**Background**
Car body lines swap framing gates and fixtures many times a shift, and each one needs compressed air. Connecting hoses by hand is slow, and the tooling never arrives exactly in place. We need the master half of a compliant utility coupler: a block, carried by a docking cylinder, that yields to misplaced tooling and joins two self-sealing air lines. It has no lock, as the cylinder holds it home. The tool half will be designed afterwards to suit.

**Goals**
- Accept tooling 4 mm off in any sideways direction or 3° off about any axis, and the full 4 mm together with 1.5°.
- Return to its home position by itself, in any attitude.
- Couple and part with both lines live. Each passes what a 15 mm bore does, at 7 bar maximum.
- Last 500,000 dockings.
- Air valves can be changed from the coupling side.

**Constraints**
- Cylinder: 2,780 N thrust. Its plate has four M10 threads on 130 x 50 mm and two 8 mm dowel holes 124 mm apart. Only the coupling side is reachable for bolting.
- Side force on the guiding features: 450 N.
- Hoses: 3/4 NPT.
- Four existing modules, one per side, 1 kg each with hoses. Each needs a ledge 88 mm wide and 13 mm below the coupling face. Its back wall has 77 mm radius, with the crest 4 mm inside the side. It holds two M6 threads 73 mm apart, 6 mm in, and two 6 mm dowel holes 56 mm apart, 5 mm in.
- At most 270 x 160 mm, with the coupling face within 80 mm of the cylinder plate, and 6 kg without modules.
- Weld-shop dust and spatter, 0 to 50 °C.
- 300 a year, works cost €900, with at most €5,000 of tooling.
- We are an automation builder with milling, turning, grinding, sheet metal, welding and printing. Suppliers cast, forge, extrude, mould plastics and rubber, coil springs, heat-treat and coat.

---

**Yielding, then coming home**

The block has two opposite duties. It must give way by 4 mm or 3°, and it must stand in one known place when the next tool arrives. With four modules I expect about 7.4 kg to float, so 73 N pulls it sideways when the coupler hangs on a vertical face.

Rubber mounts are the cheap answer. To give 4 mm at 450 N they need about 112 N/mm in shear, so the hanging block already sags 73/112 = 0.65 mm. Crossed slides with a ball joint give a clean home. But each direction then needs its own guides and its own centring springs, which is more precision work than three turned cones and seats, and more to keep clear of weld dust. With €900 for the whole coupler, they lose.

I choose springs that push the block away from a backing plate until three bronze seats meet three hardened cones. The cones sit under the heads of shoulder screws fixed in the plate. Seated, the block has no play. Pushed down, it is free.

The slope of the cones decides much. At 45°, 4 mm of float costs 4 mm of lift. At 15° the lift is small, but tan 15° = 0.27 is below dry steel on bronze at about 0.35, so the block would stick off centre. At 30° to the face, 4 mm of float takes 4 x tan 30° = 2.3 mm. I allow 4 mm of compression: 3° of tilt raises one seat on its 42 mm radius by 2.2 mm, and that leaves room for 2.7 mm of float with it, which takes 1.6 mm.

Preload follows from the hanging case. With dry cones, the return force is 600 x tan(30° - 19.3°) = 113 N, enough for 73 N. Half that preload would fail. Three nested pairs of springs do it. The outer has 3.5 mm wire, is 25 mm across and has 6.5 active coils, about 23.7 N/mm. The bought inner gives 7.4 N/mm. Together that is 93 N/mm, so 6.5 mm of preload gives about 600 N, and 980 N after 4 mm more. Opposite winding keeps the coils from catching. Stepped pilots hold the end coils, and wider pocket mouths let the springs shear.

Greased at a friction of 0.12, a side force of 600 x tan(30° + 6.8°) = 450 N lifts the block off its cones. At a pin's tip it tips out sooner.

**Where 2,780 N goes**

If the springs alone took the thrust they would need about 545 N/mm, and the float would become stiff. Instead, a ball-ended M16 thrust screw in the middle of the block lands on a hardened button in the plate after 4 mm. The ball turns for the angles, and its flat slides for the float. The flat is 10.7 mm across, so it sees at most 2,780/90 = 31 MPa. A lock nut under the block's roof passes the force on.

Each 12 mm shoulder runs through a 22.4 mm bore in its seat, which stops the float at 5.2 mm. The spare 1.2 mm is for twist: 1.5° moves a seat by 1.1 mm. The shoulders sit 8.5 mm deep in steel bushes, so the overload bends the shoulder: 450 N x 24 mm on 170 mm³ is 64 MPa. If the shoulder only stood on the plate, the 7.9 mm neck of its thread would take the bending. The bushes go in from below, so their flanges take the pull.

**Finding the tool**

Two 12.7 mm pins stand 45 mm above the face, 34.5 mm beyond the valve noses, so they bring the halves within 1 mm before any air seal touches, and centre them fully over the last few millimetres. They are 162 mm apart on a diagonal. Two round pins would fight over the pitch, so one is diamond-shaped and fixes only the turn. Its section just above the face has a modulus of about 79 mm³, so 450 N at the tip gives 450 x 44.5/79 = 253 MPa. I use 420 stainless bar, toughened to 600 MPa yield, then induction hardened and ground. An M6 cross screw holds each pin and clocks the diamond.

A tip 3.7 mm across finds a plain 12.7 mm hole from 4.5 mm off. But 4 mm of offset with 1.5° of error puts a pin about 6 mm off, so the tool half's holes need mouths flared to 18 mm.

**Air that closes itself**

Each line ends in a cartridge with a flat-faced poppet, which leaves no cup for dust. An O-ring in a groove would seal it, but live air can wash it out as the poppet leaves its seat. I bond a nitrile lip to the poppet instead, behind a metal cone that stops the poppet flush. After 8 mm of stroke, the ring gap between the 28.2 mm lip and the 32 mm chamber is 180 mm², against 177 for a 15 mm bore.

Coupled at 7 bar, air over two 36.5 mm noses pushes the halves apart with 1,465 N, and the valve springs add 176 N. The cylinder keeps 1,140 N in hand.

A spiral ring holds each cartridge from the front against 0.7 x 1,385 = 970 N. With the ring off, two levers lift the cartridge out by a groove in its nose. But the shut poppet keeps the hose at pressure, which would then shoot the cartridge at the fitter. So I pack two lockable full-bore 3/4 NPT ball valves with each coupler, of the kind that vents the hose side when shut. They go at the fixed ends of the supply hoses, where they put no weight on the float, and the fitter shuts and locks them before a ring comes off. The model and its parts list leave them out, as they sit away from the coupler.

**Packing the block**

The cylinder's bolt pattern, the limiters and the module ledges squeeze the valves from both sides. At 89 mm from the middle, a valve's ring groove has 2.8 mm to the nearest bolt access hole and 2.1 mm to the end ledge. That fixes the length at 240 mm. The hose ports lie further out, at 95 mm, so that their 19 mm passages miss the recess under the block, by 2.5 mm. The plate reaches 7 mm into that recess, which brings the face to 69 mm. The gap of 10.5 mm above the plate falls to just under 2 mm at full compression, offset and tilt.

The mounting screws are captive under 14 mm holes that pass only the key, so the coupler bolts on from the front.

The block holds roughly a million cubic millimetres of metal: about 2.8 kg in 6061-T6, and over 8 kg in steel. Aluminium it is, hard anodised. Casting would save chips, but the bores, seats and ledges would still need milling, and a pressure die would break the €5,000 tooling limit. At 300 a year I mill the block and plate from plate stock and turn the pins, seats, cones, bushes and valve metal from bar. The outer and valve springs are coiled to order. The cones are hardened O1 and the seats phosphor bronze. The valve metal is 303 stainless with a brass guide. The seal's small compression mould is the only real tooling. Screws, lock nut, dowels, rings, inner springs, button, swivel and shut-off valves are bought.

The coupler has no cables of its own. Hoses leave from one long side and need a free loop, because their pull counts against the centring force.

**Building it**

Bushes, button and dowels are pressed into the plate, the mounting screws dropped in, and the springs stood in their pockets. The block gets its seats, swivel, pins and finished cartridges, and is lowered over the springs. Three shoulder screws, each with its cone bonded under the head, draw it down evenly and are tightened to 20 N m.

**Check**

- 4 mm or 3°, and 4 mm with 1.5°: met on nominal sizes, given the flared holes in the tool half. When the 1.5° is a twist, only 0.1 mm is left at the shoulders, so the position tolerances of bushes and seats have to be added up before release. The full 4 mm with the full 3° is not available. The screw heads rise 2.4 mm over the face at full tilt, so the tool half needs three reliefs, 32 mm across and 4 mm deep.
- Home in any attitude: 113 N against 73 N by estimate; to be tested with hoses on.
- Thrust of 2,780 N: met, 31 MPa on the ball's flat, where steel of 60 HRC bears over 1,000. The nut bears on the block with at most 2,780/251 = 11 MPa, on top of 50/(0.2 x 0.016)/251 = 62 MPa from its tightening, against a yield of about 240.
- Side force of 450 N: met for a single push, 253 MPa in the weaker pin against 600 MPa yield. For 500,000 it isn't shown: the diamond's flats end in a sharp step that needs a radius, and fatigue there and at the cross thread must be calculated. If the cones run dry, a push at their own height must reach about 700 N to free the block, so they must stay greased.
- Flow: not shown. The 180 mm² round the open lip beats 177 by only 2%, and the bends and the guide cost pressure. That loss has to be worked out, and the chamber widened if it is too great; then the flow itself is to be tested with the tool half. 7 bar, live coupling and leakage: to be tested.
- 500,000 dockings, dust, spatter and temperature: to be tested. The float joint has no seals, which saves height and eases greasing, but lets dust and spatter reach the cones. This stays open: it needs a cover over the limiter pockets and round the plate, or the buyer's agreement to a greasing interval, which I don't have yet.
- Valves changed from the front: met, once the hose is vented. Bolting from the front: met.
- Interfaces for cylinder, hoses and modules: met as given, with bolts on 130 x 50 mm, dowels 124 mm apart, 3/4 NPT ports, and ledges 88 mm wide and 13 mm deep.
- Size: met, 240 x 140 mm of 270 x 160, face at 69 mm of 80.
- Mass: about 5 kg of 6 by estimate; to be weighed.
- €900 and €5,000 of tooling: not costed; both need quotes before release. Stock material, bought hardware and a single mould serve them.
- Only the press fit stops a bush from turning. I estimate 40 N m against the screw's 20; to be tested.

design.py (build123d, millimetres) builds the pieces and their assembly, and ends with product, the parts list, where each made piece names the folder of its shop programs. Its other words: bodies: what moves as one, the first standing still; joins: how the copies of a body hold; joints: a tree, each at 0 in the pose drawn; after: joints that move first; holds_by: the pair that keeps a setting, or hand, or load; flexible: thin and springy; stops: copies that meet at the end of a range; springs: their two ends; order: each copy with the way it comes from, and how far; show: about six seconds of the product at work; stands: false if it is held, hung or bolted down; mounted: what a wall, door or bench holds; hosted: borne by the machine named in part_of; part_of: the larger machine; carries: the load of its use; yearly: how many are made in a year; spec: the ratings, loads, sizes and flows of such a product; turn: leaves its place by turning; drives: what moves each axis; tools: tool points with their payload; tolerances: datums, sizes and fits that matter, by piece.

FILE: design.py
"""Compliant utility coupler, master half: a floating block with two self-sealing air ports on a sprung backing plate."""

import math

from build123d import *


# Ratings
COMPRESSION = 4  # until the swivel lands on the rest button
FLOAT, FLOAT_SPARE = 4, 1.2  # in any direction; from there on to the overload stop, which leaves room for tilt and twist
TILT = 3  # degrees about any one axis
TILT_AT_FLOAT, TWIST_AT_FLOAT = 2, 1.5  # the full float goes with either; the full tilt goes with 2.7 of float, the full twist with 3
THRUST, PIN_LOAD = 2780, 450  # newtons: from the docking cylinder; across a pin's tip, to lift the body out of its cones
AIR_BAR = 7

# Threads: major diameter, pitch, tap drill
M6, M10, M16 = (6, 1, 5), (10, 1.5, 8.5), (16, 2, 14)

# Body; depths count from the coupling face
BODY_L, BODY_W, BODY_H = 240, 140, 51
CORNER = 6
EDGE, BURR, FINE_EDGE = 0.5, 0.3, 0.2  # chamfers: outer edges and lead-ins; pocket rims; small holes and sealing edges
KEY_HOLE_D = 14  # passes the key, but not the head of a mounting screw
MOUNT_X, MOUNT_Y = 130, 50  # hole pattern of the guided cylinder's plate

# Module ledges
LEDGE_W, LEDGE_DEPTH = 88, 13
LEDGE_R, LEDGE_CREST = 77, 4  # the curved wall, and how far its crest lies inside the flat
LEDGE_CORNER_R = 3
LEDGE_CHAMFER = 1.5
LEDGE_CHAMFER_L = 83  # along the front edge of the floor
LEDGE_TAP_PITCH, LEDGE_TAP_IN = 73, 6
LEDGE_TAP_DEPTH, LEDGE_DRILL_DEPTH = 12, 16
LEDGE_DOWEL_PITCH, LEDGE_DOWEL_IN, LEDGE_DOWEL_D = 56, 5, 6
LEDGE_DOWEL_DEPTH = 10

# Air ports
PORT_X, PORT_DEPTH = 95, 32
NPT_D, NPT_TAPER, NPT_PITCH, NPT_DRILL = 26.57, 1 / 16, 25.4 / 14, 23.4  # 3/4-14 NPT, ASME B1.20.1: major diameter at the mouth, taper, pitch, tap drill
NPT_MAKE_UP = 14.05  # L1 + L3: how far a fitting goes in, wrench tight
PORT_THREAD_L, PORT_DRILL_L = 23, 26  # the taper tap goes in until the L1 plug gauge stands flush, which leaves 18 of full thread
PORT_CHAMFER_D = 27
PASSAGE_D, PASSAGE_L, DRILL_POINT = 19, 75, 140

# Alignment pins, each clocked and held by an M6 cross screw
PIN_X, PIN_Y = 61, 53.5
PIN_D, PIN_PLAY = 12.7, 0.02
PIN_H, PIN_LAND = 45, 6  # above the face: the tip, and the start of the taper
PIN_TIP_D, PIN_TIP_R = 3.7, 1.5
PIN_SHANK = 20
PIN_FLAT, PIN_FLAT_ANGLE, PIN_FLAT_START = 4.5, 36, 0.5  # from the axis; to the line through the lands; above the face
PIN_SCREW_DEPTH, PIN_SCREW_HEAD, PIN_SCREW_KEY = 10.5, 10, 5
PIN_CBORE_D, PIN_CBORE_L = 11, 6.5
PIN_SCREW_L, PIN_CLEAR_D, PIN_CLEAR_L = 16, 6.6, 26  # the hole runs on behind the pin

# Overload limiters: shoulder screws 12 x 40, M10, ISO 7379, with 8 mm heads, matched in length and tightened to 20 N m in steel bushes
LIMITER_R, LIMITER_SINK = 42, 4.5
TOOL_RELIEF_D, TOOL_RELIEF_DEPTH = 32, 4  # the tool half's recess opposite each head, which rises 2.4 over the face at full compression and tilt
POCKET_D, POCKET_DEPTH = 38, 21
HEAD_D, HEAD_H, HEAD_CHAMFER = 18, 8, 1
HEAD_HEX, HEAD_SOCKET = 6, 4.9
KNURLS, KNURL_DEPTH = 60, 0.25
SHOULDER_D, SHOULDER_L, LIMITER_HOLE_D = 12, 40, 25
SHOULDER_THREAD_L, SHOULDER_NECK_D, SHOULDER_NECK_L = 16, 7.9, 3
SHOULDER_RELIEF_D, SHOULDER_RELIEF_L = 11.3, 2  # under the head
SHOULDER_SUNK, SHOULDER_PLAY = 8.5, 0.04  # in the bush, so that a side load bends the shoulder and not the neck
BUSH_D, BUSH_PRESS, BUSH_FLANGE_D, BUSH_FLANGE_T = 18, 0.07, 21, 2.5  # the flange takes the limiter's pull, and the press fit its tightening torque
BUSH_LEAD, BUSH_LEAD_ANGLE = 1.5, 15  # so that the bush doesn't shave its bore on the way in
BUSH_CBORE_D, BUSH_CBORE_L = 21.5, 3

# Thrust seats, which the springs press against the centring cones under the limiters' heads
CONE_D = 27.5
CONE_TIP_D = 15
CONE_SLOPE = 30  # to the face: 2.3 mm of lift frees the rated float, and the springs slide the body back to centre even when it is dry
SEAT_T, SEAT_CONE_D, SEAT_PRESS = 5, 26, 0.07
FLOAT_STOP = FLOAT + FLOAT_SPARE
SEAT_BORE = SHOULDER_D + 2 * FLOAT_STOP  # the shoulder ends the float here

# Backing plate, and the recess in the body that it reaches into
PLATE_L, PLATE_W, PLATE_R, PLATE_T = 152, 100, 19, 25
PLATE_GAP = 10.5  # leaves 1.8 over the plate's corner at full compression, float and tilt
PLATE_CLEAR = 7  # all round: the body's skirt swings 6.8 at full float and tilt
MOUNT_L, MOUNT_HEAD, MOUNT_KEY = 25, 16, 8  # M10 screws, tightened to 30 N m with thread locker on site
MOUNT_GRIP, MOUNT_HOLE_D, MOUNT_CBORE_D = 12, 11, 17
DOWEL_D, DOWEL_L, DOWEL_IN, DOWEL_PITCH = 8, 20, 12, 124  # ISO 8734
DOWEL_LEAD, DOWEL_PRESS, DOWEL_VENT_D = 1.6, 0.03, 4

# Central swivel: ball-ended thrust screw M16 x 35 with a flat on its ball, its lock nut and its rest button
SWIVEL_SINK, SWIVEL_HEX = 5, 8
SWIVEL_L, SWIVEL_PROUD, SWIVEL_SOCKET = 35, 1, 10  # to the flat; the flat beyond the screw's end; the socket's depth
BALL_D, BALL_FLAT, BALL_PLAY = 12, 2.7, 0.06  # the flat lies this far from the centre
NUT_HEX, NUT_T, NUT_CBORE_D, NUT_CBORE_L = 24, 8, 32, 4  # ISO 4035, tightened to 50 N m; it passes the thrust on to the body
BUTTON_D, BUTTON_T, BUTTON_CBORE_D = 25, 5, 26
BUTTON_SHANK_D, BUTTON_SHANK_L, BUTTON_PRESS = 12, 10, 0.03

# Preload springs in nested pairs, the outer wound right-handed and the inner left-handed; their pilots keep them 1 mm apart at least
OUTER_SPRING, INNER_SPRING = (3.5, 25, 6.5), (2, 15, 10)  # wire, outer diameter, active coils
PRELOAD = 6.5  # free less fitted length: 600 N in all at rest, 980 N when the swivel lands
SPRING_R = 35
SPRING_POCKET_BODY, SPRING_POCKET_PLATE = 21, 12.5  # down to the outer spring's seat
SPRING_MOUTH_BODY, SPRING_MOUTH_PLATE = 34, 30  # room for the springs to shear
OUTER_PILOT_L, INNER_PILOT_L, SPRING_PLAY = 5, 4, 0.5  # steps in each pocket that hold the end coils
OUTER_LEAD, INNER_LEAD = 1.5, 1

# Valve cartridges; lengths count from the face of the nose
VALVE_X, VALVE_CBORE_D = 89, 47.5
NOSE_D, NOSE_H, NOSE_L, NOSE_R = 36.5, 10.5, 14.2, 1  # the flange has 0.25 of play under its ring
MOUTH_D, POPPET_PLAY = 26, 0.08
FLANGE_T, FLANGE_PLAY, HOUSING_L = 4, 0.2, 38.5
VALVE_BORE_D, VALVE_BORE_DEPTH, BARREL_PLAY = 42, 29, 0.06
VALVE_LEAD, LEAD_ANGLE = 1.5, 30  # lead-in for the O-ring
BARREL_RING = (38, 2.5)  # O-ring: bore and cord
BARREL_GROOVE_D, BARREL_GROOVE_AT, BARREL_GROOVE_W = 38, 20.5, 3.3
PRY_D, PRY_W = 34.7, 1.5  # groove at the foot of the nose, by which two levers lift the cartridge out
MOUTH_L, VALVE_SEAT_D, VALVE_SEAT_ANGLE = 2.5, 29, 30
CHAMBER_D, CHAMBER_ANGLE, CHAMBER_L = 32, 60, 31
COLLAR_D, COLLAR_LAND = 26.7, 0.25  # the cone that stops the poppet flush, and leaves its seal no gap to creep into
POPPET_T, HUB_D, BOSS_T = 5.5, 14, 2
SEAL_BORE, SEAL_D, SEAL_BACK_D = 24, 28.2, 26.4  # nitrile lip, 60 Shore A, vulcanised onto the poppet behind that cone
SEAL_SQUEEZE, SEAL_BAND = 0.3, 0.7  # how far the seat presses the lip in, which takes 25 N; the width of its rim
STEM_D, STEM_PLAY, POPPET_L = 8, 0.06, 28
STROKE = 8  # the ring gap round the lip then passes 180 mm2, as a 15 mm bore does
GUIDE_BORE_D, GUIDE_T, GUIDE_PLAY = 35, 3, 0.08
GUIDE_END_PLAY = 0.2  # lets the circlip in; the spring takes it up
WINDOW_R, WINDOW_W, WINDOW_ARC = 12.4, 6, 70
VALVE_SPRING, VALVE_PRELOAD = (2, 19, 5), 7.5  # 43 N shut and 88 N open, at 560 MPa, a third of the wire's strength

# Spiral retaining ring for a 47.5 bore
SPIRAL_ID, SPIRAL_T, SPIRAL_SINK, SPIRAL_TURN = 41.2, 1.25, 2.2, 20
SPIRAL_NOTCH_AT, SPIRAL_NOTCH_W, SPIRAL_NOTCH_DEPTH = 6, 4, 2.5  # for prying it out
SPIRAL_GROOVE_D, SPIRAL_SLOT, SPIRAL_WIRE, SPIRAL_JOGGLE = 49.8, 1.4, 0.6, 3

# Bore circlip DIN 472 35 x 1.5
CLIP_T, CLIP_SLOT, CLIP_GROOVE = 1.5, 1.6, 37
CLIP_LUG, CLIP_B, CLIP_HOLE, CLIP_GAP = 5.4, 3.4, 2.5, 6.8


def tan(degrees):
    return math.tan(math.radians(degrees))


def three(radius, start):
    return [(radius * math.cos(math.radians(a)), radius * math.sin(math.radians(a))) for a in range(start, start + 360, 120)]


# Worked out from the above
PLATE_Z = MOUNT_L - MOUNT_GRIP  # the mounting face, with the screws' tips on the floor
PLATE_TOP = PLATE_Z + PLATE_T
SHOULDER_Z = PLATE_TOP - SHOULDER_SUNK
CONE_TOP = SHOULDER_Z + SHOULDER_L
FACE_Z = CONE_TOP + HEAD_H + LIMITER_SINK
ROOF = FACE_Z - PLATE_TOP - PLATE_GAP  # metal over the recess
RECESS_L, RECESS_W, RECESS_R = PLATE_L + 2 * PLATE_CLEAR, PLATE_W + 2 * PLATE_CLEAR, PLATE_R + PLATE_CLEAR
NPT = (round(NPT_D - NPT_TAPER * NPT_MAKE_UP, 1), NPT_PITCH, NPT_DRILL)  # the taper thread is drawn plain, at its size where a tight fitting ends
DOWEL_HOLE_D = DOWEL_D - DOWEL_PRESS
BUSH_L = PLATE_T - BUSH_CBORE_L + BUSH_FLANGE_T
LIMITERS, SPRINGS = three(LIMITER_R, 60), three(SPRING_R, 0)
VALVES = [(-VALVE_X, 0), (VALVE_X, 0)]
PINS = [(-PIN_X, PIN_Y), (PIN_X, -PIN_Y)]
LAND_ANGLE = math.degrees(math.atan2(PIN_X, PIN_Y))  # the diamond pin's lands lie across the line between the pins
LEDGES = [((0, -BODY_W / 2), 0), ((BODY_L / 2, 0), 90), ((0, BODY_W / 2), 180), ((-BODY_L / 2, 0), 270)]
SEAT_Z = FACE_Z - POCKET_DEPTH
CONE_RIM = CONE_TOP - SEAT_Z - SEAT_T - (CONE_D - SEAT_CONE_D) / 2 * tan(CONE_SLOPE)
CONE_T = CONE_RIM + (CONE_D - CONE_TIP_D) / 2 * tan(CONE_SLOPE)
FLAT_Z = FACE_Z - SWIVEL_SINK - SWIVEL_L
BALL_Z = FLAT_Z + BALL_FLAT
BUTTON_Z = FLAT_Z - COMPRESSION - BUTTON_T
BUTTON_CBORE_L = PLATE_TOP - BUTTON_Z
SPRING_LOW, SPRING_HIGH = PLATE_TOP - SPRING_POCKET_PLATE, FACE_Z - ROOF + SPRING_POCKET_BODY
OUTER_L = SPRING_HIGH - SPRING_LOW
INNER_L = OUTER_L + 2 * INNER_PILOT_L
OUTER_PILOT_D, INNER_PILOT_D = (outer + SPRING_PLAY for _, outer, _ in (OUTER_SPRING, INNER_SPRING))
NOSE_Z = FACE_Z + NOSE_H
VALVE_CBORE_L = NOSE_L + FLANGE_T - NOSE_H
FLANGE_D, BARREL_D = VALVE_CBORE_D - FLANGE_PLAY, VALVE_BORE_D - BARREL_PLAY
VALVE_SEAT_L = MOUTH_L + (VALVE_SEAT_D - MOUTH_D) / 2 / tan(VALVE_SEAT_ANGLE)
CHAMBER_AT = VALVE_SEAT_L + (CHAMBER_D - VALVE_SEAT_D) / 2 / tan(CHAMBER_ANGLE)
POPPET_D = MOUTH_D - POPPET_PLAY
POPPET_CONE_AT, COLLAR_AT, LIP_AT = (MOUTH_L + (d - MOUTH_D) / 2 / tan(VALVE_SEAT_ANGLE) for d in (POPPET_D, COLLAR_D, SEAL_D - 2 * SEAL_SQUEEZE))
SEAL_AT = COLLAR_AT + COLLAR_LAND
HUB_L = CHAMBER_L - POPPET_T - BOSS_T - STROKE
VALVE_SPRING_L = CHAMBER_L - POPPET_T
GUIDE_BORE_AT = CHAMBER_L - GUIDE_END_PLAY
CLIP_AT = CHAMBER_L + GUIDE_T + CLIP_T - CLIP_SLOT  # near wall of the circlip's groove

UP = (Align.CENTER, Align.CENTER, Align.MIN)
DOWN = (Align.CENTER, Align.CENTER, Align.MAX)


def rim(part, d, z):
    """The round edges of that diameter at that height."""
    return [e for e in part.edges().filter_by(GeomType.CIRCLE) if abs(e.radius - d / 2) < 1e-4 and abs(e.arc_center.Z - z) < 1e-4 and abs(e.center().Z - z) < 1e-4]


def ledge_outline():
    """Plan of one module ledge: the flat runs along x, the body lies toward +y."""
    half = LEDGE_W / 2
    with BuildSketch() as ledge:
        Rectangle(LEDGE_W, LEDGE_W / 2)
        with Locations((0, LEDGE_CREST + LEDGE_R)):
            Circle(LEDGE_R, mode=Mode.SUBTRACT)
        fillet(ledge.vertices().group_by(Axis.Y)[-1], LEDGE_CORNER_R)
        Polygon((-half, LEDGE_CHAMFER), (-half - 2 * LEDGE_CHAMFER, -LEDGE_CHAMFER), (half + 2 * LEDGE_CHAMFER, -LEDGE_CHAMFER), (half, LEDGE_CHAMFER), align=None)
    return ledge.sketch


def ledge_bevel():
    """What the chamfer along the front edge of a ledge's floor takes away, with its rounded run-outs."""
    reach = LEDGE_CHAMFER + EDGE
    with BuildPart() as bevel:
        with BuildSketch(Plane.YZ):
            Polygon((-EDGE, -reach), (LEDGE_CHAMFER, 0), (-EDGE - reach, 0), align=None)
        extrude(amount=LEDGE_CHAMFER_L / 2, both=True)
        with Locations((-LEDGE_CHAMFER_L / 2, -EDGE), (LEDGE_CHAMFER_L / 2, -EDGE)):
            Cone(0, reach, reach, align=DOWN)
    return bevel.part


def spring_pocket(mouth, depth):
    """What the pocket for a pair of springs takes away: its mouth, then a pilot with a lead-in for each spring."""
    outer, inner, step = OUTER_PILOT_D / 2, INNER_PILOT_D / 2, OUTER_PILOT_L - depth
    with BuildPart() as pocket:
        with BuildSketch(Plane.XZ):
            Polygon((0, 0), (0, -depth - INNER_PILOT_L), (inner, -depth - INNER_PILOT_L), (inner, -depth - INNER_LEAD), (inner + INNER_LEAD, -depth), (outer, -depth),
                    (outer, step - OUTER_LEAD), (outer + OUTER_LEAD, step), (mouth / 2, step), (mouth / 2, 0), align=None)
        revolve(axis=Axis.Z)
    return pocket.part


def make_body():
    """Origin: the middle of the coupling face."""
    plan, bevel, pocket = ledge_outline(), ledge_bevel(), spring_pocket(SPRING_MOUTH_BODY, SPRING_POCKET_BODY)
    flats = [Location(at, turn) for at, turn in LEDGES]
    floors = [Pos(Z=-LEDGE_DEPTH) * flat for flat in flats]
    with BuildPart() as body:
        Box(BODY_L, BODY_W, BODY_H, align=DOWN)
        chamfer(body.edges().filter_by(Axis.Z), CORNER)

        # Four module ledges, each with two M6 threads and two dowel holes
        with BuildSketch():
            with Locations(*flats):
                add(plan)
        extrude(amount=-LEDGE_DEPTH, mode=Mode.SUBTRACT)
        chamfer(body.edges().group_by(Axis.Z)[-1] + body.edges().group_by(Axis.Z)[0], EDGE)
        with Locations(*floors):
            add(bevel, mode=Mode.SUBTRACT)
            with Locations((-LEDGE_TAP_PITCH / 2, LEDGE_TAP_IN), (LEDGE_TAP_PITCH / 2, LEDGE_TAP_IN)):
                Cylinder(M6[0] / 2, LEDGE_TAP_DEPTH, align=DOWN, mode=Mode.SUBTRACT)
                Cylinder(M6[2] / 2, LEDGE_DRILL_DEPTH, align=DOWN, mode=Mode.SUBTRACT)
            with Locations((-LEDGE_DOWEL_PITCH / 2, LEDGE_DOWEL_IN), (LEDGE_DOWEL_PITCH / 2, LEDGE_DOWEL_IN)):
                Cylinder(LEDGE_DOWEL_D / 2, LEDGE_DOWEL_DEPTH, align=DOWN, mode=Mode.SUBTRACT)
        chamfer([e for d in {M6[0], LEDGE_DOWEL_D} for e in rim(body, d, -LEDGE_DEPTH) if e.is_closed], FINE_EDGE)

        # Recess for the backing plate, with the spring pockets and the lock nut's seat in its roof
        with BuildSketch(Plane.XY.offset(-ROOF)):
            RectangleRounded(RECESS_L, RECESS_W, RECESS_R)
        extrude(amount=ROOF - BODY_H, mode=Mode.SUBTRACT)
        chamfer(body.faces().sort_by(Axis.Z)[0].inner_wires()[0].edges(), EDGE)
        with Locations(*[Location((x, y, -ROOF), (180, 0, 0)) for x, y in SPRINGS]):
            add(pocket, mode=Mode.SUBTRACT)
        with Locations((0, 0, -ROOF)):
            Cylinder(NUT_CBORE_D / 2, NUT_CBORE_L, align=UP, mode=Mode.SUBTRACT)
        chamfer(rim(body, SPRING_MOUTH_BODY, -ROOF) + rim(body, NUT_CBORE_D, -ROOF), EDGE)

        # Limiter pockets, swivel thread, key holes and pin bores
        with Locations(*LIMITERS):
            CounterBoreHole(LIMITER_HOLE_D / 2, POCKET_D / 2, POCKET_DEPTH, ROOF)
        Hole(M16[0] / 2)
        with GridLocations(MOUNT_X, MOUNT_Y, 2, 2):
            Hole(KEY_HOLE_D / 2)
        with Locations(*PINS):
            Hole(PIN_D / 2, PIN_SHANK)

        # Cartridge bores, with a lead-in for the O-ring and a groove for the spiral ring
        with Locations(*VALVES):
            CounterBoreHole(VALVE_BORE_D / 2, VALVE_CBORE_D / 2, VALVE_CBORE_L, VALVE_BORE_DEPTH)
            with Locations((0, 0, -VALVE_CBORE_L)):
                Cone(VALVE_BORE_D / 2, VALVE_BORE_D / 2 + VALVE_LEAD * tan(LEAD_ANGLE), VALVE_LEAD, align=DOWN, mode=Mode.SUBTRACT)
            with Locations((0, 0, -SPIRAL_SINK)):
                Cylinder(SPIRAL_GROOVE_D / 2, SPIRAL_SLOT, align=DOWN, mode=Mode.SUBTRACT)
        chamfer([e for d in (POCKET_D, KEY_HOLE_D, PIN_D, VALVE_CBORE_D) for e in rim(body, d, 0)], BURR)
        chamfer(rim(body, M16[0], 0), EDGE)

        # Two taper-tapped 3/4 NPT ports, whose passages break into the floors of the cartridge bores
        with Locations(*[Location((x, -BODY_W / 2, -PORT_DEPTH), (90, 0, 0)) for x in (-PORT_X, PORT_X)]):
            CounterSinkHole(NPT[0] / 2, PORT_CHAMFER_D / 2, PORT_THREAD_L, 90)
            Hole(NPT[2] / 2, PORT_DRILL_L)
            Hole(PASSAGE_D / 2, PASSAGE_L)
            with Locations((0, 0, -PASSAGE_L)):
                Cone(0, PASSAGE_D / 2, PASSAGE_D / 2 / tan(DRILL_POINT / 2), align=DOWN, mode=Mode.SUBTRACT)

        # Cross holes for the pin screws
        with Locations(*[Location((x, math.copysign(BODY_W / 2, y), -PIN_SCREW_DEPTH), (math.copysign(90, -y), 0, 0)) for x, y in PINS]):
            CounterSinkHole(PIN_CBORE_D / 2, PIN_CBORE_D / 2 + FINE_EDGE, PIN_CBORE_L, 90)
            Hole(PIN_CLEAR_D / 2, PIN_CLEAR_L)
    return body.part


def make_backing_plate():
    """Origin: the middle of the face that is bolted to the cylinder."""
    pocket = spring_pocket(SPRING_MOUTH_PLATE, SPRING_POCKET_PLATE)
    with BuildPart() as plate:
        with BuildSketch():
            RectangleRounded(PLATE_L, PLATE_W, PLATE_R)
        extrude(amount=PLATE_T)
        chamfer(plate.edges().group_by(Axis.Z)[-1] + plate.edges().group_by(Axis.Z)[0], EDGE)

        # Seats for the button, springs and mounting screws
        with Locations((0, 0, PLATE_T)):
            CounterBoreHole(BUTTON_SHANK_D / 2, BUTTON_CBORE_D / 2, BUTTON_CBORE_L)
            with Locations(*SPRINGS):
                add(pocket, mode=Mode.SUBTRACT)
            with GridLocations(MOUNT_X, MOUNT_Y, 2, 2):
                CounterBoreHole(MOUNT_HOLE_D / 2, MOUNT_CBORE_D / 2, PLATE_T - MOUNT_GRIP)
        chamfer([e for d in (BUTTON_CBORE_D, SPRING_MOUTH_PLATE, MOUNT_CBORE_D) for e in rim(plate, d, PLATE_T)], EDGE)
        chamfer(rim(plate, BUTTON_SHANK_D, PLATE_T - BUTTON_CBORE_L), EDGE)

        # Bores for the limiters' bushes, which go in from underneath
        with Locations(*[Location((x, y, 0), (180, 0, 0)) for x, y in LIMITERS]):
            CounterBoreHole(BUSH_D / 2, BUSH_CBORE_D / 2, BUSH_CBORE_L)
        chamfer(rim(plate, BUSH_D, BUSH_CBORE_L) + rim(plate, BUSH_CBORE_D, 0), BURR)

        # Vented dowel holes
        with GridLocations(DOWEL_PITCH, 1, 2, 1):
            Hole(DOWEL_HOLE_D / 2, DOWEL_IN)
            Hole(DOWEL_VENT_D / 2)
        chamfer(rim(plate, DOWEL_HOLE_D, 0), BURR)
    return plate.part


def make_round_pin():
    """Origin: on the axis, level with the coupling face. The M6 cross thread runs along y."""
    radius = (PIN_D - PIN_PLAY) / 2
    with BuildPart() as pin:
        with BuildSketch(Plane.XZ) as section:
            Polygon((0, -PIN_SHANK), (radius, -PIN_SHANK), (radius, PIN_LAND), (PIN_TIP_D / 2, PIN_H), (0, PIN_H), align=None)
            fillet(section.vertices().group_by(Axis.Y)[-1].sort_by(Axis.X)[-1], PIN_TIP_R)
        revolve(axis=Axis.Z)
        chamfer(rim(pin, 2 * radius, -PIN_SHANK), 2 * EDGE)
        with Locations(Location((0, 0, -PIN_SCREW_DEPTH), (90, 0, 0))):
            Hole(M6[0] / 2)
    return pin.part


def make_diamond_pin():
    """The round pin with four flats, so that it only fixes the turn about the other pin."""
    blank = make_round_pin()
    with BuildPart() as pin:
        add(blank)
        with BuildSketch(Plane.XY.offset(PIN_FLAT_START)):
            for side in (-1, 1):
                with PolarLocations(PIN_FLAT + PIN_D / 2, 2, LAND_ANGLE + 90 + side * PIN_FLAT_ANGLE):
                    Rectangle(PIN_D, PIN_D)
        extrude(amount=PIN_H, mode=Mode.SUBTRACT)
    return pin.part


def make_thrust_seat():
    """Bronze ring whose conical seat centres the body. Origin: its underside."""
    with BuildPart() as seat:
        Cylinder((POCKET_D + SEAT_PRESS) / 2, SEAT_T, align=UP)
        chamfer(seat.edges().sort_by(Axis.Z)[0], EDGE)
        with Locations((0, 0, SEAT_T)):
            CounterSinkHole(SEAT_BORE / 2, SEAT_CONE_D / 2, SEAT_T, 180 - 2 * CONE_SLOPE)
    return seat.part


def make_centring_cone():
    """Origin: the face that lies under the screw's head."""
    bore = (SHOULDER_D + SHOULDER_PLAY) / 2
    with BuildPart() as cone:
        with BuildSketch(Plane.XZ):
            Polygon((bore, 0), (bore, -CONE_T), (CONE_TIP_D / 2, -CONE_T), (CONE_D / 2, -CONE_RIM), (CONE_D / 2, 0), align=None)
        revolve(axis=Axis.Z)
        chamfer(rim(cone, CONE_D, 0) + rim(cone, 2 * bore, 0), EDGE)
    return cone.part


def make_limiter_bush():
    """Steel socket that locates a limiter by its shoulder and takes its thread. Origin: its upper face"""
    radius = (BUSH_D + BUSH_PRESS) / 2
    with BuildPart() as bush:
        Cone(radius, radius - BUSH_LEAD * tan(BUSH_LEAD_ANGLE), BUSH_LEAD, align=DOWN)
        with Locations((0, 0, -BUSH_LEAD)):
            Cylinder(radius, BUSH_L - BUSH_LEAD, align=DOWN)
        with Locations((0, 0, -BUSH_L)):
            Cylinder(BUSH_FLANGE_D / 2, BUSH_FLANGE_T, align=UP)
        CounterBoreHole(M10[0] / 2, (SHOULDER_D + SHOULDER_PLAY) / 2, SHOULDER_SUNK)
        chamfer(rim(bush, SHOULDER_D + SHOULDER_PLAY, 0), EDGE)
    return bush.part


def make_rest_button():
    """Hardened pad on which the swivel slides. Origin: the underside of its head"""
    with BuildPart() as button:
        Cylinder(BUTTON_D / 2, BUTTON_T, align=UP)
        Cylinder((BUTTON_SHANK_D + BUTTON_PRESS) / 2, BUTTON_SHANK_L, align=DOWN)
        chamfer(rim(button, BUTTON_D, BUTTON_T) + rim(button, BUTTON_SHANK_D + BUTTON_PRESS, -BUTTON_SHANK_L), EDGE)
    return button.part


def coil(spring, length):
    wire, outer, _ = spring
    with BuildPart() as tube:
        Cylinder(outer / 2, length, align=UP)
        Hole(outer / 2 - wire)
    return tube.part


def make_outer_spring():
    return coil(OUTER_SPRING, OUTER_L)


def make_inner_spring():
    return coil(INNER_SPRING, INNER_L)


def make_valve_spring():
    return coil(VALVE_SPRING, VALVE_SPRING_L)


def make_valve_housing():
    """Origin: the face of the nose."""
    with BuildPart() as housing:
        Cylinder(NOSE_D / 2, NOSE_L, align=DOWN)
        fillet(rim(housing, NOSE_D, 0), NOSE_R)
        with Locations((0, 0, -NOSE_L)):
            Cylinder(FLANGE_D / 2, FLANGE_T, align=DOWN)
            Cylinder(BARREL_D / 2, HOUSING_L - NOSE_L, align=DOWN)
        chamfer(rim(housing, BARREL_D, -HOUSING_L) + rim(housing, FLANGE_D, -NOSE_L - FLANGE_T), EDGE)

        # Mouth, seat, chamber and the bore for the guide
        with BuildSketch(Plane.XZ):
            Polygon((0, 0), (0, -HOUSING_L), (GUIDE_BORE_D / 2, -HOUSING_L), (GUIDE_BORE_D / 2, -GUIDE_BORE_AT), (CHAMBER_D / 2, -GUIDE_BORE_AT),
                    (CHAMBER_D / 2, -CHAMBER_AT), (VALVE_SEAT_D / 2, -VALVE_SEAT_L), (MOUTH_D / 2, -MOUTH_L), (MOUTH_D / 2, 0), align=None)
        revolve(axis=Axis.Z, mode=Mode.SUBTRACT)
        chamfer(rim(housing, GUIDE_BORE_D, -HOUSING_L), EDGE)
        chamfer(rim(housing, MOUTH_D, 0), FINE_EDGE)

        # Grooves for prying, for the O-ring and for the circlip
        with BuildSketch(Plane.XZ):
            with Locations((PRY_D / 2, -NOSE_L)):
                Rectangle(NOSE_D - PRY_D, PRY_W, align=(Align.MIN, Align.MIN))
            with Locations((BARREL_GROOVE_D / 2, -BARREL_GROOVE_AT)):
                Rectangle(BARREL_RING[1], BARREL_GROOVE_W, align=(Align.MIN, Align.MAX))
            with Locations((0, -CLIP_AT)):
                Rectangle(CLIP_GROOVE / 2, CLIP_SLOT, align=(Align.MIN, Align.MAX))
        revolve(axis=Axis.Z, mode=Mode.SUBTRACT)
    return housing.part


def make_poppet():
    """Origin: its face, which the mating valve pushes."""
    with BuildPart() as poppet:
        with BuildSketch(Plane.XZ):
            Polygon((0, 0), (0, -POPPET_T), (SEAL_BORE / 2, -POPPET_T), (SEAL_BORE / 2, -SEAL_AT), (COLLAR_D / 2, -SEAL_AT), (COLLAR_D / 2, -COLLAR_AT),
                    (POPPET_D / 2, -POPPET_CONE_AT), (POPPET_D / 2, 0), align=None)
        revolve(axis=Axis.Z)
        chamfer(rim(poppet, POPPET_D, 0), FINE_EDGE)

        # Spring boss and stem
        Cylinder(HUB_D / 2, POPPET_T + BOSS_T, align=DOWN)
        Cylinder((STEM_D - STEM_PLAY) / 2, POPPET_L, align=DOWN)
        chamfer(rim(poppet, HUB_D, -POPPET_T - BOSS_T) + rim(poppet, STEM_D - STEM_PLAY, -POPPET_L), EDGE)
    return poppet.part


def make_seat_seal():
    """Lip that is bonded into the poppet's rebate; the air behind it presses it onto the seat. Origin: the poppet's face"""
    with BuildPart() as seal:
        with BuildSketch(Plane.XZ):
            Polygon((SEAL_BORE / 2, -SEAL_AT), (SEAL_BORE / 2, -POPPET_T), (SEAL_BACK_D / 2, -POPPET_T), (SEAL_D / 2, -LIP_AT - SEAL_BAND), (SEAL_D / 2, -LIP_AT),
                    (COLLAR_D / 2, -SEAL_AT), align=None)
        revolve(axis=Axis.Z)
    return seal.part


def make_poppet_guide():
    """Spider whose hub guides the stem and ends the stroke. Origin: the face that the spring stands on"""
    with BuildPart() as guide:
        Cylinder((GUIDE_BORE_D - GUIDE_PLAY) / 2, GUIDE_T, align=DOWN)
        Cylinder(HUB_D / 2, HUB_L, align=UP)
        Hole(STEM_D / 2)
        chamfer(rim(guide, HUB_D, HUB_L) + rim(guide, STEM_D, HUB_L), EDGE)
        chamfer(rim(guide, GUIDE_BORE_D - GUIDE_PLAY, 0), BURR)
        with BuildSketch():
            with BuildLine(mode=Mode.PRIVATE) as middle:
                CenterArc((0, 0), WINDOW_R, -WINDOW_ARC / 2, WINDOW_ARC)
            with PolarLocations(0, 3):
                SlotArc(middle.wire(), WINDOW_W)
        extrude(amount=-GUIDE_T, mode=Mode.SUBTRACT)
    return guide.part


def make_shoulder_screw():
    """Origin: the end of the shoulder, which seats in its bush."""
    with BuildPart() as screw:
        with Locations((0, 0, SHOULDER_L)):
            Cylinder(HEAD_D / 2, HEAD_H, align=UP)
        chamfer(screw.edges().sort_by(Axis.Z)[-1], HEAD_CHAMFER)
        with BuildSketch(Plane.XY.offset(SHOULDER_L + HEAD_H)):
            RegularPolygon(HEAD_HEX / 2, 6, major_radius=False, rotation=30)
        extrude(amount=-HEAD_SOCKET, mode=Mode.SUBTRACT)
        with BuildSketch(Plane.XY.offset(SHOULDER_L)):
            with PolarLocations(HEAD_D / 2, KNURLS):
                RegularPolygon(KNURL_DEPTH, 4)
        extrude(amount=HEAD_H, mode=Mode.SUBTRACT)
        Cylinder(SHOULDER_RELIEF_D / 2, SHOULDER_L, align=UP)
        Cylinder(SHOULDER_D / 2, SHOULDER_L - SHOULDER_RELIEF_L, align=UP)
        chamfer(rim(screw, SHOULDER_D, 0), BURR)
        Cylinder(SHOULDER_NECK_D / 2, SHOULDER_NECK_L, align=DOWN)
        with Locations((0, 0, -SHOULDER_NECK_L)):
            Cylinder(M10[0] / 2, SHOULDER_THREAD_L - SHOULDER_NECK_L, align=DOWN)
        chamfer(rim(screw, M10[0], -SHOULDER_THREAD_L), 0.6 * M10[1])
    return screw.part


def make_swivel_screw():
    """Origin: the face with the socket. Its far end is swaged round the ball."""
    length = SWIVEL_L - SWIVEL_PROUD
    with BuildPart() as screw:
        Cylinder(M16[0] / 2, length, align=DOWN)
        chamfer(screw.edges().filter_by(GeomType.CIRCLE), 0.6 * M16[1])
        with BuildSketch():
            RegularPolygon(SWIVEL_HEX / 2, 6, major_radius=False)
        extrude(amount=-SWIVEL_SOCKET, mode=Mode.SUBTRACT)
        with Locations((0, 0, BALL_FLAT - SWIVEL_L)):
            Sphere((BALL_D + BALL_PLAY) / 2, mode=Mode.SUBTRACT)
    return screw.part


def make_swivel_ball():
    """Origin: its centre"""
    with BuildPart() as ball:
        Sphere(BALL_D / 2)
        split(bisect_by=Plane.XY.offset(-BALL_FLAT), keep=Keep.TOP)
    return ball.part


def make_lock_nut():
    """ISO 4035. Origin: its underside"""
    with BuildPart() as nut:
        with BuildSketch():
            RegularPolygon(NUT_HEX / 2, 6, major_radius=False)
        extrude(amount=NUT_T)
        with BuildSketch(Plane.XZ):
            rise = NUT_T / 2
            Polygon((0, 0), (NUT_HEX / 2, 0), (NUT_HEX / 2 + rise / tan(30), rise), (NUT_HEX / 2, NUT_T), (0, NUT_T), align=None)
        revolve(axis=Axis.Z, mode=Mode.INTERSECT)
        Hole(M16[0] / 2)
    return nut.part


def cap_screw(thread, length, head, key):
    """ISO 4762. Origin: the underside of the head."""
    d = thread[0]
    with BuildPart() as screw:
        Cylinder(head / 2, d, align=UP)
        Cylinder(d / 2, length, align=DOWN)
        chamfer(rim(screw, head, d), d / 12)
        chamfer(rim(screw, d, -length), 0.6)
        with BuildSketch(Plane.XY.offset(d)):
            RegularPolygon(key / 2, 6, major_radius=False)
        extrude(amount=-0.55 * d, mode=Mode.SUBTRACT)
    return screw.part


def make_pin_screw():
    return cap_screw(M6, PIN_SCREW_L, PIN_SCREW_HEAD, PIN_SCREW_KEY)


def make_mounting_screw():
    return cap_screw(M10, MOUNT_L, MOUNT_HEAD, MOUNT_KEY)


def make_dowel():
    with BuildPart() as dowel:
        with Locations((0, 0, DOWEL_LEAD)):
            Cylinder(DOWEL_D / 2, DOWEL_L - DOWEL_LEAD, align=UP)
        fillet(dowel.edges().sort_by(Axis.Z)[-1], 0.08 * DOWEL_D)
        Cone(DOWEL_D / 2 - DOWEL_LEAD * tan(15), DOWEL_D / 2, DOWEL_LEAD, align=UP)
    return dowel.part


def make_cartridge_seal():
    bore, cord = BARREL_RING
    with BuildPart() as ring:
        Torus((bore + cord) / 2, cord / 2)
    return ring.part


def make_spiral_ring():
    """Two open turns of flat wire, joined by a joggle on the +x side. Origin: its upper face."""
    middle, wide, half = (SPIRAL_GROOVE_D + SPIRAL_ID) / 4, (SPIRAL_GROOVE_D - SPIRAL_ID) / 2, SPIRAL_JOGGLE / 2
    with BuildPart() as ring:
        for side, top in ((1, 0), (-1, SPIRAL_WIRE - SPIRAL_T)):
            with BuildSketch(Plane.XY.offset(top)):
                Circle(SPIRAL_GROOVE_D / 2)
                with Locations((SPIRAL_GROOVE_D / 2, -side * SPIRAL_NOTCH_AT)):
                    Rectangle(SPIRAL_NOTCH_DEPTH * 2, SPIRAL_NOTCH_W, mode=Mode.SUBTRACT)
                with Locations((middle, -side * half)):
                    Rectangle(2 * wide, 2 * SPIRAL_JOGGLE, mode=Mode.SUBTRACT)
                Circle(SPIRAL_ID / 2, mode=Mode.SUBTRACT)
            extrude(amount=-SPIRAL_WIRE)
        with BuildSketch(Plane.YZ.offset(SPIRAL_ID / 2)):
            Polygon((half, 0), (-half, SPIRAL_WIRE - SPIRAL_T), (-half, -SPIRAL_T), (half, -SPIRAL_WIRE), align=None)
        extrude(amount=wide - BURR)
    return ring.part


def make_circlip():
    outer = CLIP_GROOVE / 2
    reach, across = outer - CLIP_LUG + CLIP_HOLE, CLIP_GAP / 2 + CLIP_HOLE
    turn = math.asin(across / reach)
    with BuildPart() as ring:
        with BuildSketch() as flat:
            Circle(outer + CLIP_B)
            with Locations((0, -0.2 * CLIP_B)):
                Circle(outer - 0.8 * CLIP_B, mode=Mode.SUBTRACT)  # off centre: the ring thins towards its lugs
            with Locations(Location((0, 0, 0), (0, 0, math.degrees(turn)))):
                with Locations((-CLIP_GAP / 4, -outer)):
                    Rectangle(2 * CLIP_HOLE + CLIP_GAP / 2, 2 * CLIP_LUG)
            mirror(about=Plane.YZ)
            Circle(outer, mode=Mode.INTERSECT)
            Rectangle(CLIP_GAP, 2 * outer, align=(Align.CENTER, Align.MAX), mode=Mode.SUBTRACT)
            fillet(flat.vertices(), 0.2 * CLIP_B)
            with Locations(*[(side * across, -reach * math.cos(turn)) for side in (-1, 1)]):
                Circle(CLIP_HOLE / 2, mode=Mode.SUBTRACT)  # for the pliers
        extrude(amount=CLIP_T)
    return ring.part

if __name__ == "__main__":
    seat, cone, limiter = make_thrust_seat(), make_centring_cone(), make_shoulder_screw()
    bush, outer_spring, inner_spring = make_limiter_bush(), make_outer_spring(), make_inner_spring()
    housing, poppet, guide, valve_spring = make_valve_housing(), make_poppet(), make_poppet_guide(), make_valve_spring()
    cartridge_seal, seat_seal, spiral_ring, circlip = make_cartridge_seal(), make_seat_seal(), make_spiral_ring(), make_circlip()
    pin_screw, mounting_screw, dowel = make_pin_screw(), make_mounting_screw(), make_dowel()
    assembly = Compound(children=[
        Location((0, 0, PLATE_Z)) * make_backing_plate(),  # Backing plate-1
        Location((0, 0, BUTTON_Z)) * make_rest_button(),  # Rest button-1
        *[Location((x, 0, PLATE_Z + DOWEL_IN), (180, 0, 0)) * dowel for x in (-DOWEL_PITCH / 2, DOWEL_PITCH / 2)],  # Dowel
        *[Pos(Z=PLATE_Z + MOUNT_GRIP) * place * mounting_screw for place in GridLocations(MOUNT_X, MOUNT_Y, 2, 2)],  # Mounting screw
        *[Location((x, y, SPRING_LOW)) * outer_spring for x, y in SPRINGS],  # Outer spring
        *[Location((x, y, SPRING_LOW - INNER_PILOT_L)) * inner_spring for x, y in SPRINGS],  # Inner spring
        *[Location((x, y, PLATE_TOP)) * bush for x, y in LIMITERS],  # Limiter bush
        *[Location((x, y, SHOULDER_Z)) * limiter for x, y in LIMITERS],  # Shoulder screw
        *[Location((x, y, CONE_TOP)) * cone for x, y in LIMITERS],  # Centring cone
        Location((0, 0, FACE_Z)) * make_body(),  # Body-1
        *[Location((x, y, SEAT_Z)) * seat for x, y in LIMITERS],  # Thrust seat
        Location((0, 0, FACE_Z - SWIVEL_SINK)) * make_swivel_screw(),  # Swivel screw-1
        Location((0, 0, BALL_Z)) * make_swivel_ball(),  # Swivel ball-1
        Location((0, 0, FACE_Z - ROOF + NUT_CBORE_L - NUT_T)) * make_lock_nut(),  # Lock nut-1
        Location((*PINS[0], FACE_Z)) * make_round_pin(),  # Round pin-1
        Location((*PINS[1], FACE_Z)) * make_diamond_pin(),  # Diamond pin-1
        *[Location((x, math.copysign(BODY_W / 2 - PIN_CBORE_L, y), FACE_Z - PIN_SCREW_DEPTH), (math.copysign(90, -y), 0, 0)) * pin_screw for x, y in PINS],  # Pin screw
        *[Location((x, y, NOSE_Z)) * housing for x, y in VALVES],  # Valve housing
        *[Location((x, y, NOSE_Z)) * poppet for x, y in VALVES],  # Poppet
        *[Location((x, y, NOSE_Z)) * seat_seal for x, y in VALVES],  # Seat seal
        *[Location((x, y, NOSE_Z - CHAMBER_L)) * valve_spring for x, y in VALVES],  # Valve spring
        *[Location((x, y, NOSE_Z - CHAMBER_L)) * guide for x, y in VALVES],  # Poppet guide
        *[Location((x, y, NOSE_Z - CLIP_AT - CLIP_SLOT)) * circlip for x, y in VALVES],  # Circlip
        *[Location((x, y, NOSE_Z - BARREL_GROOVE_AT - BARREL_GROOVE_W / 2)) * cartridge_seal for x, y in VALVES],  # Cartridge seal
        *[Location((x, y, FACE_Z - SPIRAL_SINK), (0, 0, SPIRAL_TURN + 180 * (x < 0))) * spiral_ring for x, y in VALVES],  # Spiral ring
    ])


def copies(name, count, first=1):
    return [f"{name}-{n}" for n in range(first, first + count)]


def put(names, way, travel):
    return {"put": names, "from": way, "travel": travel}


ABOVE, BELOW = [0, 0, 1], [0, 0, -1]
SWIVEL = "ball-ended thrust screw M16 x 35, flat-faced ball, hardened"
SIDES = {1: "left", 2: "right"}
PRESSED = {"compression": -COMPRESSION}

product = {
    "name": "Compliant utility coupler, master half",
    "yearly": 300,
    "pieces": {
        "Body": {"folder": "body", "material": "aluminium 6061-T6", "finish": "#262a33 anodised"},
        "Backing plate": {"folder": "backing_plate", "material": "aluminium 6061-T6", "finish": "#262a33 anodised"},
        # The pins' bar is bought quenched and tempered (1.4021 +QT800, yield 600 MPa), for the section at the cross thread
        "Round pin": {"folder": "round_pin", "material": "stainless steel 420", "finish": "stainless steel"},
        "Diamond pin": {"folder": "diamond_pin", "material": "stainless steel 420", "finish": "stainless steel"},
        "Thrust seat": {"folder": "thrust_seat", "material": "phosphor bronze", "finish": "bronze"},
        "Centring cone": {"folder": "centring_cone", "material": "tool steel O1", "finish": "blackened steel"},
        "Limiter bush": {"folder": "limiter_bush", "material": "alloy steel 42CrMo4", "finish": "blackened steel"},
        "Outer spring": {"folder": "outer_spring", "material": "spring steel", "finish": "spring steel"},
        "Valve housing": {"folder": "valve_housing", "material": "stainless steel 303", "finish": "stainless steel"},
        "Poppet": {"folder": "poppet", "material": "stainless steel 303", "finish": "stainless steel"},
        "Seat seal": {"folder": "seat_seal", "material": "rubber NBR", "finish": "black rubber"},
        "Poppet guide": {"folder": "poppet_guide", "material": "brass C360", "finish": "brass"},
        "Valve spring": {"folder": "valve_spring", "material": "stainless steel 304", "finish": "stainless steel"},
        "Inner spring": {"bought": f"compression spring, left-hand wound for nesting, wire {INNER_SPRING[0]}, {INNER_SPRING[1]} across, {INNER_SPRING[2]} active coils, "
                                   f"free length {INNER_L + PRELOAD:g}, 7.4 N/mm, ends closed and ground",
                         "material": "spring steel", "finish": "spring steel", "grams": 12},
        "Shoulder screw": {"bought": "shoulder screw 12 x 40, M10, ISO 7379, 12.9", "material": "alloy steel 12.9", "finish": "steel", "grams": 58,
                           "threads": [{"male": True, "d": M10[0], "pitch": M10[1], "from": [0, 0, -SHOULDER_NECK_L], "to": [0, 0, -SHOULDER_THREAD_L]}]},
        "Swivel screw": {"bought": SWIVEL, "material": "alloy steel 12.9", "finish": "steel", "grams": 38,
                         "threads": [{"male": True, "d": M16[0], "pitch": M16[1], "from": [0, 0, 0], "to": [0, 0, SWIVEL_PROUD - SWIVEL_L]}]},
        "Swivel ball": {"bought": SWIVEL, "material": "hardened steel, 60 HRC", "finish": "ground steel", "grams": 6},
        "Lock nut": {"bought": "ISO4035 M16", "finish": "zinc steel"},
        "Rest button": {"bought": "press-fit rest button 25 x 5, shank 12 x 10, hardened and ground", "material": "hardened steel, 60 HRC", "finish": "ground steel", "grams": 28},
        "Pin screw": {"bought": "ISO4762 M6x16", "finish": "zinc steel"},
        "Mounting screw": {"bought": "ISO4762 M10x25", "finish": "zinc steel", "hosted": True},
        "Dowel": {"bought": "hardened dowel pin 8 m6 x 20, steel, ISO 8734", "material": "hardened steel, 60 HRC", "finish": "ground steel", "grams": 7.9},
        "Cartridge seal": {"bought": "ORING 38x2.5", "material": "rubber NBR"},
        "Spiral ring": {"bought": "spiral retaining ring for a 47.5 bore, two turns, groove 49.8 x 1.4", "material": "stainless spring steel 301", "finish": "stainless steel", "grams": 5.8, "flexible": True},
        "Circlip": {"bought": "bore circlip DIN 472 35 x 1.5, groove 37 x 1.6, stainless", "material": "stainless spring steel 301", "finish": "stainless steel", "grams": 3.3, "flexible": True},
    },
    "bodies": {
        "plate": ["Backing plate-1"],
        "lift": ["Outer spring-1", "Inner spring-1"],
        "cross": ["Outer spring-2", "Inner spring-2"],
        "ball": ["Swivel ball-1"],
        "body": ["Body-1", "Swivel screw-1", "Lock nut-1", "Round pin-1", "Diamond pin-1", *copies("Pin screw", 2), *copies("Thrust seat", 3),
                 *[copy for name in ("Valve housing", "Poppet guide", "Circlip", "Cartridge seal", "Spiral ring", "Valve spring") for copy in copies(name, 2)]],
        **{f"{side} poppet": [f"Poppet-{n}", f"Seat seal-{n}"] for n, side in SIDES.items()},
    },
    "joins": [
        ["Rest button-1", "Backing plate-1", "press"],
        *[[copy, "Backing plate-1", "press"] for copy in copies("Dowel", 2) + copies("Limiter bush", 3)],
        *[[copy, "Body-1", "press"] for copy in copies("Thrust seat", 3)],
        *[[f"Seat seal-{n}", f"Poppet-{n}", "overmould"] for n in SIDES],
        *[[f"Centring cone-{n}", f"Shoulder screw-{n}", "glue"] for n in (1, 2, 3)],  # retaining compound keeps the cone up while it is lifted; the head carries its load
        # These are threads with medium thread locker, which a key undoes
        ["Pin screw-1", "Round pin-1", "glue"],
        ["Pin screw-2", "Diamond pin-1", "glue"],
        *[[f"Shoulder screw-{n}", f"Limiter bush-{n}", "glue"] for n in (1, 2, 3)],
    ],
    # "load": the tool half moves each joint, and springs bring it back. A side load alone also lifts the body out of its cones.
    # Float, tilt and twist share the room round the limiters, as the ratings say. The swivel's range is the rated one, and its stops lie at 4 to 7 degrees
    "joints": [
        {"name": "compression", "type": "slide", "on": "plate", "moves": "lift", "at": [0, 0, BALL_Z], "axis": [0, 0, 1], "range": [-COMPRESSION, 0], "holds_by": "load"},
        {"name": "float x", "type": "slide", "on": "lift", "moves": "cross", "at": [0, 0, FLAT_Z], "axis": [1, 0, 0], "range": [-FLOAT_STOP, FLOAT_STOP], "after": PRESSED, "holds_by": "load"},
        {"name": "float y", "type": "slide", "on": "cross", "moves": "ball", "at": [0, 0, FLAT_Z], "axis": [0, 1, 0], "range": [-FLOAT_STOP, FLOAT_STOP], "after": PRESSED, "holds_by": "load"},
        {"name": "swivel", "type": "ball", "on": "ball", "moves": "body", "at": [0, 0, BALL_Z], "axis": [0, 0, 1],
         "range": {"tilt": [-TILT, TILT], "lean": [-TILT, TILT], "turn": [-TILT, TILT]}, "after": PRESSED, "holds_by": "load"},
        *[{"name": f"{side} valve", "type": "slide", "on": "body", "moves": f"{side} poppet", "at": [*VALVES[n - 1], NOSE_Z - CHAMBER_L], "axis": [0, 0, -1], "range": [0, STROKE], "holds_by": "load"} for n, side in SIDES.items()],
    ],
    "stops": [
        {"joint": "compression", "at": 0, "between": ["Thrust seat-1", "Centring cone-1"]},
        {"joint": "compression", "at": -COMPRESSION, "between": ["Swivel ball-1", "Rest button-1"]},
        *[{"joint": joint, "at": at, "between": ["Thrust seat-1", "Shoulder screw-1"]} for joint in ("float x", "float y") for at in (-FLOAT_STOP, FLOAT_STOP)],
        *[{"joint": f"{side} valve", "at": at, "between": [f"Poppet-{n}", f"{stop}-{n}"]} for n, side in SIDES.items() for at, stop in ((0, "Valve housing"), (STROKE, "Poppet guide"))],
    ],
    "springs": [
        *[{"copy": f"{name}-{n}", "from": ["plate", [x, y, SPRING_LOW - step]], "to": ["body", [x, y, SPRING_HIGH + step]]}
          for name, step in (("Outer spring", 0), ("Inner spring", INNER_PILOT_L)) for n, (x, y) in enumerate(SPRINGS, 1)],
        *[{"copy": f"Valve spring-{n}", "from": ["body", [*VALVES[n - 1], NOSE_Z - CHAMBER_L]], "to": [f"{side} poppet", [*VALVES[n - 1], NOSE_Z - POPPET_T]]} for n, side in SIDES.items()],
    ],
    "order": [
        {"put": ["Backing plate-1"]},
        put(copies("Limiter bush", 3), BELOW, 30),
        put(["Rest button-1"], ABOVE, 25),
        put(copies("Dowel", 2), BELOW, 20),
        put(copies("Mounting screw", 4), ABOVE, 45),
        put(copies("Inner spring", 3), ABOVE, 25),
        put(copies("Outer spring", 3), ABOVE, 55),
        *[{"group": f"{side} cartridge", "steps": [
            {"put": [f"Valve housing-{n}"]},
            {"group": f"{side} poppet", "steps": [{"put": [f"Poppet-{n}"]}, put([f"Seat seal-{n}"], BELOW, 30)]},  # in the mould
            put([f"@{side} poppet"], BELOW, 40),
            put([f"Valve spring-{n}"], BELOW, 35),
            put([f"Poppet guide-{n}"], BELOW, 25),
            put([f"Circlip-{n}"], BELOW, 12),
            put([f"Cartridge seal-{n}"], BELOW, 20),
        ]} for n, side in SIDES.items()],
        # The swivel is run in until its flat meets a setting gauge on the recess's roof, and is held by its socket while the nut is tightened.
        {"group": "block", "steps": [
            {"put": ["Body-1"]},
            put(copies("Thrust seat", 3), ABOVE, 30),
            put(["Swivel screw-1", "Swivel ball-1"], ABOVE, 50),
            put(["Lock nut-1"], BELOW, 30),
            put(["Round pin-1", "Diamond pin-1"], ABOVE, 30),
            put(["Pin screw-1"], [0, 1, 0], 30),
            put(["Pin screw-2"], [0, -1, 0], 30),
            *[put([f"@{side} cartridge"], ABOVE, 35) for side in SIDES.values()],
            put(copies("Spiral ring", 2), ABOVE, 20),
        ]},
        put(["@block"], ABOVE, 55),
        *[{"group": f"limiter {n}", "steps": [{"put": [f"Shoulder screw-{n}"]}, put([f"Centring cone-{n}"], BELOW, 50)]} for n in (1, 2, 3)],
        *[put([f"@limiter {n}"], ABOVE, 70) for n in (1, 2, 3)],
    ],
    "show": [
        {"move": {"compression": -COMPRESSION}, "seconds": 0.5},
        {"move": {"float x": FLOAT, "swivel.turn": TWIST_AT_FLOAT}, "seconds": 0.4},
        {"move": {"float x": 0, "float y": FLOAT, "swivel.turn": 0}, "seconds": 0.35},
        {"move": {"float x": (FACE_Z - BALL_Z) * tan(TILT_AT_FLOAT) - FLOAT, "float y": 0, "swivel.lean": -TILT_AT_FLOAT}, "seconds": 0.35},
        {"move": {"float x": 0, "float y": -FLOAT, "swivel.lean": 0}, "seconds": 0.35},
        {"move": {"float y": 0, "swivel.tilt": TILT}, "seconds": 0.4},
        {"move": {"swivel.tilt": 0, "swivel.lean": TILT}, "seconds": 0.35},
        {"move": {"swivel.tilt": -TILT, "swivel.lean": 0}, "seconds": 0.35},
        {"move": {"swivel.tilt": 0, "swivel.lean": -TILT}, "seconds": 0.35},
        {"move": {"swivel.lean": 0, "swivel.turn": TILT}, "seconds": 0.35},
        {"move": {"swivel.turn": -TILT}, "seconds": 0.4},
        {"move": {"swivel.turn": 0}, "seconds": 0.3},
        {"move": {"left valve": STROKE, "right valve": STROKE}, "seconds": 0.7},
        {"move": {"left valve": 0, "right valve": 0}, "seconds": 0.7},
        {"move": {"compression": 0}, "seconds": 0.5},
    ],
    "drives": [],
    "tools": [{"on": "Body-1", "at": [0, 0, FACE_Z], "payload_kg": 4}],  # an estimate for four modules, which sit on the ledges; the fixture carries the tooling
    "carries": [{"on": ["Body-1"], "newtons": THRUST}],
    "spec": {
        "size": [BODY_L, BODY_W, None],
        "grams": 5000,
        "loads": [{"on": "Body-1", "newtons": THRUST, "way": BELOW, "at": [0, 0, FACE_Z]},
                  *[{"on": pin, "newtons": PIN_LOAD, "way": [0, 1, 0], "at": [*at, FACE_Z + PIN_H]} for pin, at in zip(("Round pin-1", "Diamond pin-1"), PINS)],
                  *[{"in": copy, "bar": AIR_BAR} for copy in ("Body-1", *copies("Valve housing", 2))]],
        "mates": [["Body-1", "3/4 NPT"],
                  ["Body-1", f"tool half with three reliefs, {TOOL_RELIEF_D} across and {TOOL_RELIEF_DEPTH} deep, opposite the limiters on PCD {2 * LIMITER_R}"]],
        "flows": [{"of": "air", "bar": AIR_BAR, "in": [math.copysign(PORT_X, VALVES[n - 1][0]), PORT_THREAD_L / 2 - BODY_W / 2, FACE_Z - PORT_DEPTH], "out": [*VALVES[n - 1], NOSE_Z + 1],
                   "open": {f"{side} valve": STROKE}, "shut": {f"{side} valve": 0}, "bore": 15} for n, side in SIDES.items()],
    },
    "tolerances": {"Limiter bush": {"general": "ISO 2768-mK", "features": [{"at": [(BUSH_D + BUSH_PRESS) / 2, 0, -BUSH_L / 2], "size": "h7", "ra": 1.6}]}},
    "part_of": "docking station with a guided air cylinder",
    "stands": False,
    "mounted": ["Backing plate-1", *copies("Mounting screw", 4)],
}
